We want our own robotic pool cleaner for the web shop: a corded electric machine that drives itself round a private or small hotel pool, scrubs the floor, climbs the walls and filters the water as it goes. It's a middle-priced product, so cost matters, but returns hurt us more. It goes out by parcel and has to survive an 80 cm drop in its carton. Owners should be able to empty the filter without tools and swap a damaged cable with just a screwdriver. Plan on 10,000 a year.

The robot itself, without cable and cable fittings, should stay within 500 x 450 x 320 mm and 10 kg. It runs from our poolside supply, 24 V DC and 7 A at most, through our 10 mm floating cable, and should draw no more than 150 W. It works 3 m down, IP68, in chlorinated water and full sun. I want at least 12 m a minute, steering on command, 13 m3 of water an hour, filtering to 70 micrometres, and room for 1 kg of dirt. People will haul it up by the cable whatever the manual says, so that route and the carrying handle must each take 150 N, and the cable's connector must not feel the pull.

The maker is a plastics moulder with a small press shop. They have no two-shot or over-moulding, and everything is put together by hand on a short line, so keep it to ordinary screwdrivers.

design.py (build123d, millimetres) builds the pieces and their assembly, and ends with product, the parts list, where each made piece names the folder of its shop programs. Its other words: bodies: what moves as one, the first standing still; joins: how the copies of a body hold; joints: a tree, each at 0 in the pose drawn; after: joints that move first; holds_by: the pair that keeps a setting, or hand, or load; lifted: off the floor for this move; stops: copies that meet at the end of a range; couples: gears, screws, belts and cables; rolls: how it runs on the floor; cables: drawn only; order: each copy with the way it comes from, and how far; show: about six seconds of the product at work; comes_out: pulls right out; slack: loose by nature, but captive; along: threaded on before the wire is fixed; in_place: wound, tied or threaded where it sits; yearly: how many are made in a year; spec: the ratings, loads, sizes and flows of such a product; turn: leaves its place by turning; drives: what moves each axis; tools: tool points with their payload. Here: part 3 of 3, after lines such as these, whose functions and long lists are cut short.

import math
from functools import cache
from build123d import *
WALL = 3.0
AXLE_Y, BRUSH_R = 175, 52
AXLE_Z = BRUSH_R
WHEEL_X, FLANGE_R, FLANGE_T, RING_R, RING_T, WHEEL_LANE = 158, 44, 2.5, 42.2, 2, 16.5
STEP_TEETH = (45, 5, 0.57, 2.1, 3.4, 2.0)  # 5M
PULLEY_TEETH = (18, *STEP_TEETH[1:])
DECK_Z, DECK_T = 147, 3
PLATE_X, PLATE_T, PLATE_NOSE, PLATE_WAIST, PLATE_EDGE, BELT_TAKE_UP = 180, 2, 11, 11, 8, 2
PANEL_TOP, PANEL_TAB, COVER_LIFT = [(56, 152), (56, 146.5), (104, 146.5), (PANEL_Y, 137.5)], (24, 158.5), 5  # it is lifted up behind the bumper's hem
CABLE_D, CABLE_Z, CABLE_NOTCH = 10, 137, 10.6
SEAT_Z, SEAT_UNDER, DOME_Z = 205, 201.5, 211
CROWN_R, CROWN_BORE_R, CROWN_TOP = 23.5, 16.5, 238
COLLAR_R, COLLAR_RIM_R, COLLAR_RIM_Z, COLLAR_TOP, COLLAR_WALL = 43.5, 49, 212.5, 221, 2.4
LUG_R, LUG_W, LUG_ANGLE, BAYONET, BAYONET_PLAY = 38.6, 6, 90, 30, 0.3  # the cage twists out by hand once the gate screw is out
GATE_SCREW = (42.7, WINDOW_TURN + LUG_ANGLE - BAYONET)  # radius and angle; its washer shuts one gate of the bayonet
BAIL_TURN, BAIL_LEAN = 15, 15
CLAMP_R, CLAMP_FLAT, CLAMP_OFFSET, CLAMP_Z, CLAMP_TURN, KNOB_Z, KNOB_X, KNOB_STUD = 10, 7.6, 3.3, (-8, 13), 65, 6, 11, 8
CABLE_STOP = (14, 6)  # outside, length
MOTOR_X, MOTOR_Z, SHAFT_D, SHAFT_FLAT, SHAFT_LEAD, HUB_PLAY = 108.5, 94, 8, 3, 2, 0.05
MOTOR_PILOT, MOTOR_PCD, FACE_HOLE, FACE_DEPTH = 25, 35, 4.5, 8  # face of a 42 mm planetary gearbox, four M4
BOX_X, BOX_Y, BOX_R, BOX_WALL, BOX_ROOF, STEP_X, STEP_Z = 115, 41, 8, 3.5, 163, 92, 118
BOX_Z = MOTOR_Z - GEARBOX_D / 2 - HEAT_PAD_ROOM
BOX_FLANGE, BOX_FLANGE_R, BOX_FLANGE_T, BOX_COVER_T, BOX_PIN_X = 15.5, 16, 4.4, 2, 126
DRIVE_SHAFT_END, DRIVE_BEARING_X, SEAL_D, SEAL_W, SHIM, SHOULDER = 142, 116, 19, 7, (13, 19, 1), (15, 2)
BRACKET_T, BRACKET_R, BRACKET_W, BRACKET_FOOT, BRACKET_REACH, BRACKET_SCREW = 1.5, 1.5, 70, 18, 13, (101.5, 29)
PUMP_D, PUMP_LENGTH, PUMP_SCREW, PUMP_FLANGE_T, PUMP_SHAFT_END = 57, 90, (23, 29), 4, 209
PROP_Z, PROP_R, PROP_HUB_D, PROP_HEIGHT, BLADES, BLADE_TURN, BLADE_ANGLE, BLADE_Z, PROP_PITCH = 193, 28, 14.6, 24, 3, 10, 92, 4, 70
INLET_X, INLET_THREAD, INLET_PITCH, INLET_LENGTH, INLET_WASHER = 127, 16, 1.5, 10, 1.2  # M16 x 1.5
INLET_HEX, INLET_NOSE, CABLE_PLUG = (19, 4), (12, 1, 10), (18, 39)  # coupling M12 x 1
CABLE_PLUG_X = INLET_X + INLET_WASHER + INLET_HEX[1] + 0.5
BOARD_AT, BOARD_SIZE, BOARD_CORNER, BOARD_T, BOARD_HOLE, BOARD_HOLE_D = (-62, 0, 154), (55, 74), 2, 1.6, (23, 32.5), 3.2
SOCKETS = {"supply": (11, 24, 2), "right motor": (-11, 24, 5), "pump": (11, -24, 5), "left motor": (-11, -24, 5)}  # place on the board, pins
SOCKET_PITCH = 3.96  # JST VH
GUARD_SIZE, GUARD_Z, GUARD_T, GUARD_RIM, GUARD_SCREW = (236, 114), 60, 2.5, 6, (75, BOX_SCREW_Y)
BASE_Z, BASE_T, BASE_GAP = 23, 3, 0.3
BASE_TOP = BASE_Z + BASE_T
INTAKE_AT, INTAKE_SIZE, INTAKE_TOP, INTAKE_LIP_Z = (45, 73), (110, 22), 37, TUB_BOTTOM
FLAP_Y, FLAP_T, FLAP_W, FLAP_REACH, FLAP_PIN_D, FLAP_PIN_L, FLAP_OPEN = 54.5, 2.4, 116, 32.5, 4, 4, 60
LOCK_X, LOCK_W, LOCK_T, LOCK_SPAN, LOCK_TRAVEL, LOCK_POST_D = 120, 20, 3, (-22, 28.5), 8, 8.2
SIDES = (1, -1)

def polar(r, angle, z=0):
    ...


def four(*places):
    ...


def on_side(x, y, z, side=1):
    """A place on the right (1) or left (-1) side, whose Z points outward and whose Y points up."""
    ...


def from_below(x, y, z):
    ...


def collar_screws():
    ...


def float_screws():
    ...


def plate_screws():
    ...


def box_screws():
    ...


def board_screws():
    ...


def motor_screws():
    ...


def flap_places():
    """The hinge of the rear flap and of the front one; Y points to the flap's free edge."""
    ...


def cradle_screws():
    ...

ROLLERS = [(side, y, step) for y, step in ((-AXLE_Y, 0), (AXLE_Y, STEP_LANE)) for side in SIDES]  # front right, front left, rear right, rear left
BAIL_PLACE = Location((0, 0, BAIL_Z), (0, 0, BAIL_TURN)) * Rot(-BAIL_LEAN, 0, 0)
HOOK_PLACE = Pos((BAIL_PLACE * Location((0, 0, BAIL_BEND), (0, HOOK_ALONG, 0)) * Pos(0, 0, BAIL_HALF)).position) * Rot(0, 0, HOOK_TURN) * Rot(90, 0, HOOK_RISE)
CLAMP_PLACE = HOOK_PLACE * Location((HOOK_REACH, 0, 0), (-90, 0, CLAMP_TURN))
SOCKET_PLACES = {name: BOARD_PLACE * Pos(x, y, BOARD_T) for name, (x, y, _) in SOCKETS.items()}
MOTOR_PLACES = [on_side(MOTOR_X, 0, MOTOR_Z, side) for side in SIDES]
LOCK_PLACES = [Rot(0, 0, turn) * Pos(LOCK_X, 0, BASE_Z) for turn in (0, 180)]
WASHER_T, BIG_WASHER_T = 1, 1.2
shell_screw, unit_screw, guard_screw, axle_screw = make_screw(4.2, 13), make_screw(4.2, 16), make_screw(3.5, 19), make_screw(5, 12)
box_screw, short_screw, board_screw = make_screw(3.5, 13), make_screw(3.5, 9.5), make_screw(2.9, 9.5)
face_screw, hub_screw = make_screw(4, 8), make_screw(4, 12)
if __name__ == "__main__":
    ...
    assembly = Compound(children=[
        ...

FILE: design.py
        *[on_side(PLATE_X + PLATE_T, y, z, side) * unit_screw for side, y, z in plate_screws()],  # Unit screw
        *[on_side(PLATE_X + PLATE_T, y, AXLE_Z, side) * axle_screw for side in SIDES for y in (-AXLE_Y, AXLE_Y)],  # Axle screw
        *[from_below(x, y, BOX_Z - BOX_COVER_T) * box_screw for x, y in box_screws()],  # Box screw
        *[from_below(place.X, place.Y, SEAT_UNDER) * box_screw for place in collar_screws()],  # Box screw
        *[from_below(place.X, place.Y, DECK_Z - WALL) * box_screw for place in float_screws()],  # Box screw
        *[from_below(x, y, STEP_Z - BRACKET_T) * short_screw for x, y in four(BRACKET_SCREW)],  # Short screw
        *[from_below(x, y, GUARD_Z) * guard_screw for x, y in four(GUARD_SCREW)],  # Guard screw
        *[Pos(place + Vector(0, 0, WASHER_T)) * short_screw for place in cradle_screws()],  # Short screw
        Pos(polar(*GATE_SCREW, COLLAR_TOP + WASHER_T)) * short_screw,  # Short screw-9
        *[from_below(x, y, BOARD_AT[2] - BOARD_T) * board_screw for x, y in board_screws()],  # Board screw
        *[place * Pos(spot.X, spot.Y, BRACKET_T) * face_screw for place in MOTOR_PLACES for spot in motor_screws()],  # Face screw
        *[on_side(DRIVE_SHAFT_END + 3, 0, MOTOR_Z, side) * hub_screw for side in SIDES],  # Hub screw
        Pos(0, 0, PUMP_SHAFT_END + 3) * hub_screw,  # Hub screw-3
    ])


def named(piece, *numbers):
    return [f"{piece}-{n}" for n in numbers]


def span(piece, first, last):
    return named(piece, *range(first, last + 1))


def made(folder, material, finish, **words):
    return {"folder": folder, "material": material, "finish": finish, **words}


def bought(name, finish, material, grams, **words):
    return {"bought": name, "finish": finish, "material": material, "grams": grams, **words}


def thread(male, d, pitch, start, end):
    return {"male": male, "d": d, "pitch": pitch, "from": list(start), "to": list(end)}


def put(copies, way, travel):
    return {"put": [copies] if isinstance(copies, str) else copies, "from": list(way), "travel": travel}


def hinge(name, at, axis, on="frame", **words):
    return {"name": name, "type": "hinge", "on": on, "moves": name, "at": list(at), "axis": list(axis), **words}


def route(corners, radius):
    """Points and directions along straight runs with round bends."""
    points = [Vector(corner) for corner in corners]
    ways = [(b - a).normalized() for a, b in zip(points, points[1:])]
    stops = [(points[0], ways[0])]
    for corner, before, after in zip(points[1:], ways, ways[1:]):
        reach = radius * math.tan(math.radians(before.get_angle(after)) / 2)
        stops += [(corner - before * reach, before), (corner + after * reach, after)]
    return [["frame", list(point), list(way)] for point, way in [*stops, (points[-1], ways[-1])]]


def leads(socket, corners, across):
    """A red and a black wire from a plug on the board, and to a motor a grey lead with its three signals; across is how they lie apart at the far end."""
    pins = SOCKETS[socket][2]
    cores = [(1, -1, "black"), (0, 1, "#c0281e")] if pins == 2 else [(0, -2, "#c0281e"), (1, 0, "black"), (3, 2, "grey")]
    wires = []
    for pin, way, colour in cores:
        first = (SOCKET_PLACES[socket] * Pos((pin - (pins - 1) / 2) * SOCKET_PITCH, -0.7, 16.5)).position
        aside = Vector(0, 0.7 * way, 0.8 * way)
        path = [first, Vector(first.X, first.Y, corners[0][2] + aside.Z), *(Vector(c) + aside for c in corners[:-2]), *(Vector(c) + Vector(across) * way for c in corners[-2:])]
        wires.append({"d": LEAD_D, "finish": f"{colour} plastic", "through": route(path, 8)})
    return wires


BLUE, RED, WHITE, BLACK, STEEL = "#2f4a9c plastic", "#ee3038 plastic", "white plastic", "black plastic", "stainless steel"
UP, DOWN, RIGHT, LEFT = (0, 0, 1), (0, 0, -1), (1, 0, 0), (-1, 0, 0)
OUTWARD = {1: RIGHT, 2: LEFT}
LEAD_D = 2
GEARMOTOR = "brushless gear motor 24 V DC 20 W with driver, current limit and tacho, 42 mm, 30:1, 108 rpm, 1.5 N m"
PUMP = "brushless pump motor 24 V DC 75 W with driver and tacho, 57 mm, 2800 rpm, 0.26 N m, flange mounted"
ROLLER_NAMES = ["front right brush", "front left brush", "rear right brush", "rear left brush"]
ROLLER_COPIES = [[f"{wheel_}-{n}", f"{end} tube-{n}", f"{end} brush-{n}", f"Wheel ring-{k}", f"Tube cap-{k}", f"Bush-{k}", f"Bush-{k + 4}", f"Roller float-{k}"]
                 for k, (wheel_, end, n) in enumerate([("Front wheel", "Front", 1), ("Front wheel", "Front", 2), ("Drive wheel", "Rear", 1), ("Drive wheel", "Rear", 2)], 1)]
BELT_RATIO = STEP_TEETH[0] / PULLEY_TEETH[0]
CLAMP_UP, CLAMP_OUT = Plane(CLAMP_PLACE).z_dir, Plane(CLAMP_PLACE).x_dir


def roller_group(name, copies, side):
    wheel_, tube, sleeve, flange, cap_, wheel_bush, cap_bush, core = copies
    out, inward = (side, 0, 0), (-side, 0, 0)
    return {"group": name, "steps": [{"put": [wheel_]}, put(wheel_bush, out, 25), put(flange, out, 10), put(tube, inward, 20), put(core, inward, 130),
                                     put(cap_, inward, 20), put(cap_bush, inward, 15), put(sleeve, inward, 165)]}


def gearmotor_steps(n):
    out = OUTWARD[n]
    return [{"group": f"gearmotor {n}", "steps": [{"put": [f"Gearmotor-{n}", f"Drive shaft-{n}"]}, put(f"Motor bracket-{n}", out, 40), put(span("Face screw", 4 * n - 3, 4 * n), out, 12)]},
            {"put": [f"@gearmotor {n}"], "path": [[-32 * out[0], 0, 0], [0, 0, -60]]}, put(span("Short screw", 2 * n - 1, 2 * n), DOWN, 65)]


product = {
    "name": "Robotic pool cleaner",
    "yearly": 10000,
    "pieces": {
        "Chassis": made("chassis", "ABS", BLUE),
        "Bumper": made("bumper", "PP", BLUE),
        "Lid": made("lid", "ASA", RED),
        "Rim seal": bought("self-adhesive sponge strip 3 x 3 mm, closed-cell EPDM", "black foam", "foam", 2),
        "Side plate": made("side_plate", "stainless steel 316", STEEL),
        "Side strip": made("side_strip", "ASA", RED),
        "Side cover": made("side_cover", "ASA", BLUE),
        "Float case": made("float_case", "ASA", BLUE),
        "Float": made("float", "foam", "white foam"),
        "Lid float": made("lid_float", "foam", "white foam"),
        "Roller float": made("roller_float", "foam", "white foam"),
        "Handle post": made("handle_post", "ASA", RED),
        "Grip": made("grip", "PVC", BLUE),
        "Grip plug": made("grip_plug", "PVC", BLUE),
        "Duct": made("duct", "ASA", BLUE),
        "Cage": made("cage", "ASA", RED),
        "Cage gasket": made("cage_gasket", "foam", "black foam"),
        "Collar": made("collar", "ASA", BLUE),
        "Bail": made("bail", "stainless steel 316", STEEL),
        "Bail keeper": made("bail_keeper", "ASA", BLUE),
        "Snap hook": bought("swivel snap hook 60 mm, stainless 316", STEEL, "stainless steel 316", 13),
        "Cable clamp": made("cable_clamp", "PA6-GF30", BLACK),
        "Cable stop": bought("stop 14 x 6 mm, moulded on the floating cable by the plug's supplier", BLACK, "TPU", 0.5),
        "Clamp jaw": made("clamp_jaw", "PA6-GF30", BLACK),
        "Clamp nut": {"bought": "ISO4032 M4", "finish": STEEL, "material": "stainless steel 316"},
        "Clamp knob": bought("star knob 21 mm, stainless stud M4x8", BLACK, "PA6", 3, threads=[thread(True, 4, 0.7, (0, 0, 0), (0, 0, -KNOB_STUD))]),
        "Axle": made("axle", "stainless steel 316", STEEL),
        "Front wheel": made("front_wheel", "ASA", RED),
        "Drive wheel": made("drive_wheel", "ASA", RED),
        "Wheel ring": made("wheel_ring", "ASA", RED),
        "Bush": made("bush", "acetal (POM)", WHITE),
        "Tube cap": made("tube_cap", "ABS", BLUE),
        "Front tube": made("front_tube", "PVC", "grey plastic"),
        "Rear tube": made("rear_tube", "PVC", "grey plastic"),
        "Front brush": made("front_brush", "TPE", "#2b3384 rubber"),
        "Rear brush": made("rear_brush", "TPE", "#2b3384 rubber"),
        "Motor pulley": made("motor_pulley", "stainless steel 316", STEEL),
        "Pulley bush": made("pulley_bush", "acetal (POM)", WHITE),
        "Long belt": bought("timing belt 16 T10/970, translucent polyurethane", "#e6d2dc rubber", "TPU", 60),
        "Short belt": bought("timing belt 520-5M-9", "black rubber", "rubber CR", 18),
        "Drain valve": made("drain_valve", "rubber EPDM", "black rubber"),
        "Motor box": made("motor_box", "PBT-GF30", BLACK, threads=[thread(False, INLET_THREAD, INLET_PITCH, (INLET_X, 0, CABLE_Z), (INLET_X - INLET_LENGTH - 3, 0, CABLE_Z))]),
        "Box cover": made("box_cover", "stainless steel 316", STEEL),
        "Heat pad": made("heat_pad", "silicone", "grey rubber"),
        "Box seal": bought("O-ring 200 x 3, NBR 70", "black rubber", "rubber NBR", 6),
        "Guard": made("guard", "PP", "grey plastic"),
        "Motor bracket": made("motor_bracket", "galvanised steel DX51D", "zinc steel"),
        "Gearmotor": bought(GEARMOTOR, "zinc steel", "steel", 400, threads=[thread(False, 4, 0.7, spot, spot + Vector(0, 0, -FACE_DEPTH)) for spot in motor_screws()]),
        "Drive shaft": bought(GEARMOTOR, STEEL, "stainless steel 316", 20, threads=[thread(False, 4, 0.7, (0, 0, DRIVE_SHAFT_END - MOTOR_X), (0, 0, DRIVE_SHAFT_END - MOTOR_X - 11))]),
        "Drive bearing outer": {"bought": "BEARING 698"},
        "Drive bearing inner": {"bought": "BEARING 698"},
        "Pump bearing outer": {"bought": "BEARING 608"},
        "Pump bearing inner": {"bought": "BEARING 608"},
        "Shim": bought("shim ring DIN 988 13 x 19 x 1", STEEL, "stainless steel 304", 1.2),
        "Shaft seal": bought("twin-lip shaft seal 8 x 19 x 7, NBR, stainless spring", "black rubber", "rubber NBR", 3),
        "Pump motor": bought(PUMP, "black paint", "steel", 620),
        "Pump rotor": bought(PUMP, STEEL, "stainless steel 316", 480, threads=[thread(False, 4, 0.7, (0, 0, PUMP_SHAFT_END - BOX_ROOF), (0, 0, PUMP_SHAFT_END - BOX_ROOF - 11))]),
        "Propeller": made("propeller", "PA6-GF30", WHITE),
        "Cable socket": bought("panel socket M16 x 1.5 with keyed M12 coupling, 2 poles, 63 V 12 A, IP68, with leads", BLACK, "PA6", 12, threads=[
            thread(True, INLET_THREAD, INLET_PITCH, (0, 0, -INLET_WASHER), (0, 0, -INLET_WASHER - INLET_LENGTH)), thread(True, *INLET_NOSE[:2], (0, 0, INLET_HEX[1]), (0, 0, INLET_HEX[1] + INLET_NOSE[2]))]),
        "Cable plug": bought("plug with keyed M12 coupling, 2 poles, 63 V 12 A, IP68, moulded on the floating cable", BLACK, "PA6", 12, threads=[thread(False, *INLET_NOSE[:2], (0, 0, 0), (0, 0, INLET_NOSE[2] - 0.5))]),
        "Socket washer": bought("sealing washer M16, NBR", "black rubber", "rubber NBR", 0.3),
        "Board": made("board", "FR4", "green"),
        "Socket": bought("board header JST B2P-VH, 10 A", WHITE, "PA6", 0.6),
        "Plug": bought("plug JST VHR-2N with crimp contacts, 10 A", WHITE, "PA6", 1),
        "Motor socket": bought("board header JST B5P-VH, 10 A", WHITE, "PA6", 1.5),
        "Motor plug": bought("plug JST VHR-5N with crimp contacts, 10 A", WHITE, "PA6", 2.5),
        "Desiccant": bought("silica gel packet 10 g, self-adhesive", "#d8b47c paint", "card", 10),
        "Base plate": made("base_plate", "ABS", BLUE),
        "Flap": made("flap", "acetal (POM)", WHITE),
        "Slide lock": made("slide_lock", "acetal (POM)", RED),
        "Bag hoop": made("bag_hoop", "stainless steel 316", STEEL),

        "Filter bag": made("filter_bag", "fabric", "white fabric"),
        "Bag end": made("bag_end", "fabric", "white fabric"),
        "Bag band": bought("sponge cord ring 4 mm, closed-cell EPDM", "black foam", "foam", 6),
        "Flap washer": bought("large washer ISO 7093 M4, A4", STEEL, "stainless steel 316", 0.8),
        "Lock washer": bought("large washer ISO 7093 M5, A4", STEEL, "stainless steel 316", 1.5),
        "Lock ring": {"bought": "ORING 9x2", "finish": "black rubber", "material": "rubber EPDM"},
        **{name: {"bought": size, "finish": STEEL, "material": "stainless steel 316"} for name, size in {
            "Shell screw": "TAPPING 4.2x13", "Unit screw": "TAPPING 4.2x16", "Guard screw": "TAPPING 3.5x19", "Axle screw": "ISO7045 M5x12", "Box screw": "TAPPING 3.5x13",
            "Short screw": "TAPPING 3.5x9.5", "Board screw": "TAPPING 2.9x9.5", "Face screw": "ISO7045 M4x8", "Hub screw": "ISO7045 M4x12"}.items()},  # the M4 and M5 screws go in with threadlocker, which no join names
    },
    "bodies": {
        "frame": ["Chassis-1"],
        **dict(zip(ROLLER_NAMES, ROLLER_COPIES)),
        **{name: [f"{piece}-{n}" for piece in ("Drive shaft", "Drive bearing inner", "Motor pulley", "Hub screw")] for n, name in ((1, "right drive"), (2, "left drive"))},
        "propeller": ["Pump rotor-1", "Pump bearing inner-1", "Propeller-1", "Hub screw-3"],
        "cage": ["Cage-1", "Duct-1", "Cage gasket-1"],
        "bail": ["Bail-1"],
        "hook": ["Snap hook-1", "Cable clamp-1", "Cable stop-1", "Clamp jaw-1", "Clamp nut-1", "Clamp knob-1"],
        "filter": ["Base plate-1", "Filter bag-1", *span("Bag end", 1, 2), "Bag band-1", *span("Bag hoop", 1, 2), *span("Flap washer", 1, 4), *span("Short screw", 5, 8),
                   *span("Lock ring", 1, 2), *span("Lock washer", 1, 2), *span("Shell screw", 19, 20)],
        "rear flap": ["Flap-1"], "front flap": ["Flap-2"], "right lock": ["Slide lock-1"], "left lock": ["Slide lock-2"],
    },
    "joins": [
        *[[f"Side strip-{n}", "Chassis-1", "glue"] for n in (1, 2)],
        *[["Grip-1", f"Handle post-{n}", "glue"] for n in (1, 2)],
        *[[f"Drain valve-{n}", "Chassis-1", "snap"] for n in (1, 2)],
        *[[f"Grip plug-{n}", "Grip-1", "glue"] for n in (1, 2)],
        ["Rim seal-1", "Chassis-1", "glue"], ["Heat pad-1", "Box cover-1", "glue"],
        ["Cage-1", "Duct-1", "glue"], ["Cage gasket-1", "Duct-1", "glue"],
        ["Cable clamp-1", "Snap hook-1", "linked"],
        ["Cable stop-1", "Cable clamp-1", "glue"],  # it is moulded on the cable, which no join can name
        *[join for wheel_, tube, sleeve, flange, cap_, wheel_bush, cap_bush, core in ROLLER_COPIES for join in (
            [flange, wheel_, "weld"], [wheel_, tube, "glue"], [cap_, tube, "glue"], [sleeve, tube, "press"], [wheel_bush, wheel_, "press"], [cap_bush, cap_, "press"], [core, tube, "press"])],
        *[[copy, "Motor box-1", "press"] for copy in (*span("Drive bearing outer", 1, 2), "Pump bearing outer-1", *span("Shaft seal", 1, 3))],
        # The inner rings are a snug push fit on the motors' shafts, so that a motor draws out by hand
        *[[f"Drive bearing inner-{n}", f"Drive shaft-{n}", "press"] for n in (1, 2)], ["Pump bearing inner-1", "Pump rotor-1", "press"],
        ["Socket-1", "Board-1", "solder"], ["Plug-1", "Socket-1", "press"],  # each plug also has its latch
        *[join for n in (1, 2, 3) for join in ([f"Motor socket-{n}", "Board-1", "solder"], [f"Motor plug-{n}", f"Motor socket-{n}", "press"])],
        ["Desiccant-1", "Motor box-1", "glue"],
        *[[f"Bag hoop-{n}", "Base plate-1", "glue"] for n in (1, 2)],
        ["Filter bag-1", "Base plate-1", "rests"],  # it is slipped over the rim; the locks then clamp its hem under the chassis's ledge
        *[[copy, "Filter bag-1", "sew"] for copy in (*span("Bag end", 1, 2), "Bag band-1")],
    ],
    "joints": [
        *[hinge(name, (side * WHEEL_X, y, AXLE_Z), RIGHT) for name, (side, y, _) in zip(ROLLER_NAMES, ROLLERS)],
        hinge("right drive", (DRIVE_SHAFT_END, 0, MOTOR_Z), RIGHT),
        hinge("left drive", (-DRIVE_SHAFT_END, 0, MOTOR_Z), RIGHT),
        hinge("propeller", (0, 0, PROP_Z), UP),
        hinge("cage", (0, 0, SEAT_Z), UP, range=[-BAYONET, 0], holds_by=["Cage gasket-1", "Lid-1"]),  # turned back, it lifts out once the gate screw and its washer are off; the propeller's swirl turns it home
        hinge("bail", BAIL_PLACE.position, Plane(BAIL_PLACE).x_dir, slack=True, holds_by="load"),  # the floating cable holds bail and hook up
        {"name": "hook", "type": "ball", "on": "bail", "moves": "hook", "at": list(HOOK_PLACE.position), "axis": list(Plane(HOOK_PLACE).x_dir), "slack": True, "holds_by": "load"},
        {"name": "filter", "type": "slide", "on": "frame", "moves": "filter", "at": [0, 0, BASE_Z], "axis": DOWN, "range": [0, 160], "comes_out": True, "lifted": True,
         "after": {"right lock": LOCK_TRAVEL, "left lock": LOCK_TRAVEL}, "holds_by": ["Slide lock-1", "Chassis-1"]},
        *[hinge(name, place.position, way, "filter", range=[0, FLAP_OPEN], holds_by="load") for name, place, way in zip(("rear flap", "front flap"), flap_places(), (RIGHT, LEFT))],
        *[{"name": name, "type": "slide", "on": "filter", "moves": name, "at": list(LOCK_PLACES[n - 1].position), "axis": OUTWARD[3 - n], "range": [0, LOCK_TRAVEL],
           "holds_by": [f"Lock ring-{n}", f"Slide lock-{n}"]} for n, name in ((1, "right lock"), (2, "left lock"))],
    ],
    "stops": [
        *[{"joint": name, "at": at, "between": [f"Flap-{n}", "Base plate-1"]} for n, name in ((1, "rear flap"), (2, "front flap")) for at in (0, FLAP_OPEN)],
        *[{"joint": name, "at": at, "between": [f"Slide lock-{n}", "Base plate-1"]} for n, name in ((1, "right lock"), (2, "left lock")) for at in (0, LOCK_TRAVEL)],
        *[{"joint": "cage", "at": at, "between": ["Cage-1", "Collar-1"]} for at in (-BAYONET, 0)],
        {"joint": "filter", "at": 0, "between": ["Base plate-1", "Chassis-1"]},
    ],
    "couples": [couple for n, side in ((1, "right"), (2, "left")) for couple in (
        {"follows": f"{side} drive", "drive": f"rear {side} brush", "between": [f"Motor pulley-{n}", f"Drive wheel-{n}"], "belt": f"Short belt-{n}"},
        {"follows": f"front {side} brush", "drive": f"rear {side} brush", "between": [f"Front wheel-{n}", f"Drive wheel-{n}"], "belt": f"Long belt-{n}"})],
    # 108 rpm through 18:45 turns the brushes at 43 rpm, which is 14 m a minute.
    "drives": [
        *[{"joint": f"rear {side} brush", "by": [f"Gearmotor-{n}", f"Drive shaft-{n}"], "rated": 0.9 * 1.5 * BELT_RATIO, "peak": 0.9 * 1.9 * BELT_RATIO, "speed": 108 * 6 / BELT_RATIO}
          for n, side in ((1, "right"), (2, "left"))],
        {"joint": "propeller", "by": ["Pump motor-1", "Pump rotor-1"], "rated": 0.26, "peak": 0.45, "speed": 2800 * 6},
    ],
    "rolls": {"along": [0, -1, 0], "wheels": [[name, copies[2]] for name, copies in zip(ROLLER_NAMES, ROLLER_COPIES)]},
    "tools": [{"on": "Base plate-1", "at": [0, 0, BASE_TOP], "payload_kg": 1}],  # the dirt in the bag
    # Rail 24 V, 7 A: from the shore box (safety transformer, timer and stop button, which cuts this rail) by the floating cable, its plug, the socket and J1 to the board's 10 A fuse.
    # Rail 3.3 V, 10 mA: from the board's regulator to the controller, the accelerometer (pitch, roll, knocks), the temperature sensor and the current sensor, all on the board.
    # The current sensor measures the whole 24 V rail; when the total nears 6.25 A, the controller slows the pump.
    # Right gearmotor on J2, left gearmotor on J4: built-in drivers, 1.2 A rated and limited to 1.5 A (1.9 N m at the gearbox). Pump motor on J3: built-in driver, 4 A.
    # Each motor's lead carries 24 V, ground, speed, direction and tacho; the tacho tells a stall, and a pump that runs in air. There are no brakes.
    "cables": [
        {"d": CABLE_D, "finish": "#86c8ea rubber", "through": [
            ["hook", [28, 8, 437], [-0.08, 0, -1]], ["hook", [24, 8, 332], [0, 0, -1]],
            *[["hook", list((CLAMP_PLACE * Pos(-CLAMP_OFFSET, 0, z)).position), list(-CLAMP_UP)] for z in (CLAMP_Z[1], CLAMP_Z[0] - CABLE_STOP[1])],
            ["frame", [68, -14, 264], [1, 0.2, -0.5]], ["frame", [112, 14, 245], [1, 0.45, -0.65]], ["frame", [160, 40, 210], [1, 0.5, -0.75]], ["frame", [207, 59, 171], [1, 0.1, -0.8]],
            ["frame", [236, 31, 143], [0, -1, -0.3]], ["frame", [204, 0, CABLE_Z], [-1, 0, 0]], ["frame", [CABLE_PLUG_X + CABLE_PLUG[1] - 9, 0, CABLE_Z], [-1, 0, 0]]]},
        *leads("supply", [(-30, -37, 126), (26, -37, 126), (46, -22, CABLE_Z + 3), (56, 0, CABLE_Z), (INLET_X - 4, 0, CABLE_Z)], (0, 1.5, 0)),
        *leads("right motor", [(-40, -33, 118), (20, -33, 118), (38.5, -20, 131), (38.5, 0, 131), (38.5, 0, MOTOR_Z + 22)], (1.1, 0, 0)),
        *leads("pump", [(-30, 33, 123), (0, 32, 123), (0, 32, BOX_ROOF - 58)], (1.1, 0, 0)),
        *leads("left motor", [(-60, 10, 126), (-38.5, 0, 128), (-38.5, 0, MOTOR_Z + 22)], (0, 1.1, 0)),
    ],
    "order": [
        {"put": ["Chassis-1"]},
        put("Drain valve-1", RIGHT, 15), put("Drain valve-2", LEFT, 15),
        {"group": "motor unit", "steps": [
            {"put": ["Motor box-1"]},
            put(["Pump bearing outer-1", "Pump bearing inner-1"], DOWN, 105),
            *[step for n in (1, 2) for step in (put([f"Drive bearing outer-{n}", f"Drive bearing inner-{n}"], OUTWARD[n], 30), put(f"Shim-{n}", OUTWARD[n], 25))],
            put("Socket washer-1", RIGHT, 20), put("Cable socket-1", RIGHT, 30),
            {"group": "board", "steps": [{"put": ["Board-1"]}, put(["Socket-1", *span("Motor socket", 1, 3)], DOWN, 10)]},
            put("@board", DOWN, 90), put(span("Board screw", 1, 4), DOWN, 95),
            *gearmotor_steps(1), *gearmotor_steps(2),
            put(["Pump motor-1", "Pump rotor-1"], DOWN, 145), put(span("Shell screw", 15, 18), DOWN, 105),
            *[{"put": plugs, "path": [[0, 0, -12], [0, way * 5, 0], [0, 0, -65]]} for way, plugs in ((-1, ["Plug-1", "Motor plug-1"]), (1, span("Motor plug", 2, 3)))],
            put("Shaft seal-1", RIGHT, 25), put("Shaft seal-2", LEFT, 25), put("Shaft seal-3", UP, 45),  # last, from outside and in sight, over the shafts' cones
            {"put": ["Desiccant-1"], "path": [[0, -5, 0], [0, 0, -50]]}, put("Box seal-1", DOWN, 10),
            {"group": "box cover", "steps": [{"put": ["Box cover-1"]}, put("Heat pad-1", UP, 10)]}, put("@box cover", DOWN, 10), put(span("Box screw", 1, 14), DOWN, 25),
            put("Guard-1", DOWN, 10), put(span("Guard screw", 1, 4), DOWN, 25), put("Propeller-1", UP, 25), put("Hub screw-3", UP, 20)]},
        put("@motor unit", UP, 120), put(span("Unit screw", 1, 4), UP, 115),
        *[put(f"Pulley bush-{n}", OUTWARD[n], 25) for n in (1, 2)],
        put("Cable plug-1", RIGHT, 25),
        put("Bumper-1", UP, 80), put(span("Shell screw", 1, 8), DOWN, 40),
        {"group": "handle", "steps": [{"put": ["Grip-1"]}, *[step for n in (1, 2) for step in (put(f"Grip plug-{n}", OUTWARD[n], 15), put(f"Handle post-{n}", OUTWARD[n], 25))]]},
        put(span("Side strip", 1, 2), UP, 50),
        put("@handle", UP, 70), put(span("Unit screw", 5, 8), DOWN, 25), put(span("Lid float", 1, 2), UP, 50), put("Rim seal-1", UP, 60),
        {"group": "bail", "steps": [{"put": ["Bail-1"]}, {"put": ["Snap hook-1"], "along": "Bail-1"}]},
        {"group": "collar", "steps": [{"put": ["Collar-1"]}, {"put": ["@bail"], "path": [[0, 0, -14], list(polar(70, BAIL_TURN + 90))]}, put(span("Bail keeper", 1, 2), DOWN, 12)]},
        {"group": "lid", "steps": [{"put": ["Lid-1"]}, put("@collar", UP, 40), put(span("Box screw", 15, 18), DOWN, 65)]},
        {"put": ["@lid"], "path": [[0, 0, 45], [0, -25, 0], [0, 0, 60]]}, put(span("Shell screw", 9, 14), DOWN, 35),
        *[step for n in (1, 2) for step in ({"group": f"float {n}", "steps": [{"put": [f"Float case-{n}"]}, put(f"Float-{n}", UP, 35)]}, put(f"@float {n}", DOWN, 40))],
        put(span("Box screw", 19, 22), DOWN, 40),
        *[roller_group(name, copies, side) for name, copies, (side, _, _) in zip(ROLLER_NAMES, ROLLER_COPIES, ROLLERS)],
        # The left plate holds axles and rollers while they slide in; the belts go on slack, with the axles at the inner ends of their slots.
        # Each motor pulley is pushed into its short belt by its flangeless end, and the long belts then pass in front of the pulleys.
        # Then the rear axle is drawn back against the short belts, the front one forward against the long belts, and their screws are tightened.
        {"group": "running gear", "steps": [
            {"put": ["Side plate-2"]}, put(span("Axle", 1, 2), RIGHT, 20), put(span("Axle screw", 3, 4), LEFT, 20),
            *[put(f"@{end} {side} brush", RIGHT, travel) for side, travel in (("left", 370), ("right", 190)) for end in ("front", "rear")],
            {"put": ["Short belt-2"], "in_place": "wound"}]},
        put("@running gear", LEFT, 400), {"put": ["Short belt-1"], "in_place": "wound"},
        *[step for n in (1, 2) for step in (put(f"Motor pulley-{n}", OUTWARD[n], 35), put(f"Hub screw-{n}", OUTWARD[n], 35), {"put": [f"Long belt-{n}"], "in_place": "wound"})],
        put(span("Unit screw", 13, 16), LEFT, 25), put("Side plate-1", RIGHT, 25), put([*span("Unit screw", 9, 12), *span("Axle screw", 1, 2)], RIGHT, 25),
        *[{"put": [f"Side cover-{n}"], "path": [[0, 0, -COVER_LIFT], [60 * OUTWARD[n][0], 0, 0]]} for n in (1, 2)], put(span("Shell screw", 21, 24), DOWN, 25),
        {"group": "bag", "steps": [{"put": ["Filter bag-1"]}, put("Bag end-1", UP, 140), put("Bag end-2", UP, 140), put("Bag band-1", UP, 140)]},
        {"group": "filter", "steps": [
            {"put": ["Base plate-1"]}, put(span("Flap", 1, 2), UP, 12), put(span("Flap washer", 1, 4), UP, 10), put(span("Short screw", 5, 8), UP, 15),
            put(span("Bag hoop", 1, 2), UP, 25), put("@bag", UP, 145)]},
        put("@filter", DOWN, 160),
        *[{"put": [f"Slide lock-{n}"], "path": [[-LOCK_TRAVEL * OUTWARD[n][0], 0, 0], [0, 0, -15]]} for n in (1, 2)],
        put(span("Lock ring", 1, 2), DOWN, 12), put(span("Lock washer", 1, 2), DOWN, 12), put(span("Shell screw", 19, 20), DOWN, 22),
        {"group": "cage", "steps": [{"put": ["Duct-1"]}, put("Cage-1", UP, 35), put("Cage gasket-1", DOWN, 20)]},
        {"put": ["@cage"], "path": [[0, 0, 29], list(polar(90, BAIL_TURN - 90))], "turn": {"at": [0, 0, SEAT_Z], "axis": UP, "angle": -BAYONET}},
        put("Flap washer-5", UP, 15), put("Short screw-9", UP, 20),
        # The clamp is threaded on the cable before its plug and stop are moulded, and stays with it
        put("Cable clamp-1", -CLAMP_UP, 22), put("Cable stop-1", -CLAMP_UP, 12), put("Clamp jaw-1", CLAMP_UP, 16), put("Clamp nut-1", CLAMP_UP, 12), put("Clamp knob-1", CLAMP_OUT, 12),
    ],
    "show": [
        {"move": {"roll": 250, "propeller": 1440, "rear flap": FLAP_OPEN, "front flap": FLAP_OPEN}, "seconds": 2},
        {"move": {"roll": -150, "propeller": 3240, "bail": 20}, "seconds": 2.5},
        {"move": {"roll": 0, "propeller": 4320, "bail": 0, "rear flap": 0, "front flap": 0}, "seconds": 1.5},
    ],
    "spec": {
        "grams": 9000,
        "volts": 24, "watts": 150, "ip": 68,
        "loads": [{"on": "Grip-1", "newtons": 150, "way": [0, 1, 0]}, {"on": "Bail-1", "newtons": 150, "way": UP},
                  {"in": "Motor box-1", "bar": 0.3}],  # three metres of water, which press from outside
        "flows": [{"of": "water", "bar": 0.05, "in": [INTAKE_AT[0], INTAKE_AT[1], BASE_Z], "out": [0, 8, CROWN_TOP - 3], "open": {"rear flap": FLAP_OPEN, "front flap": FLAP_OPEN}, "bore": 15}],
    },
}
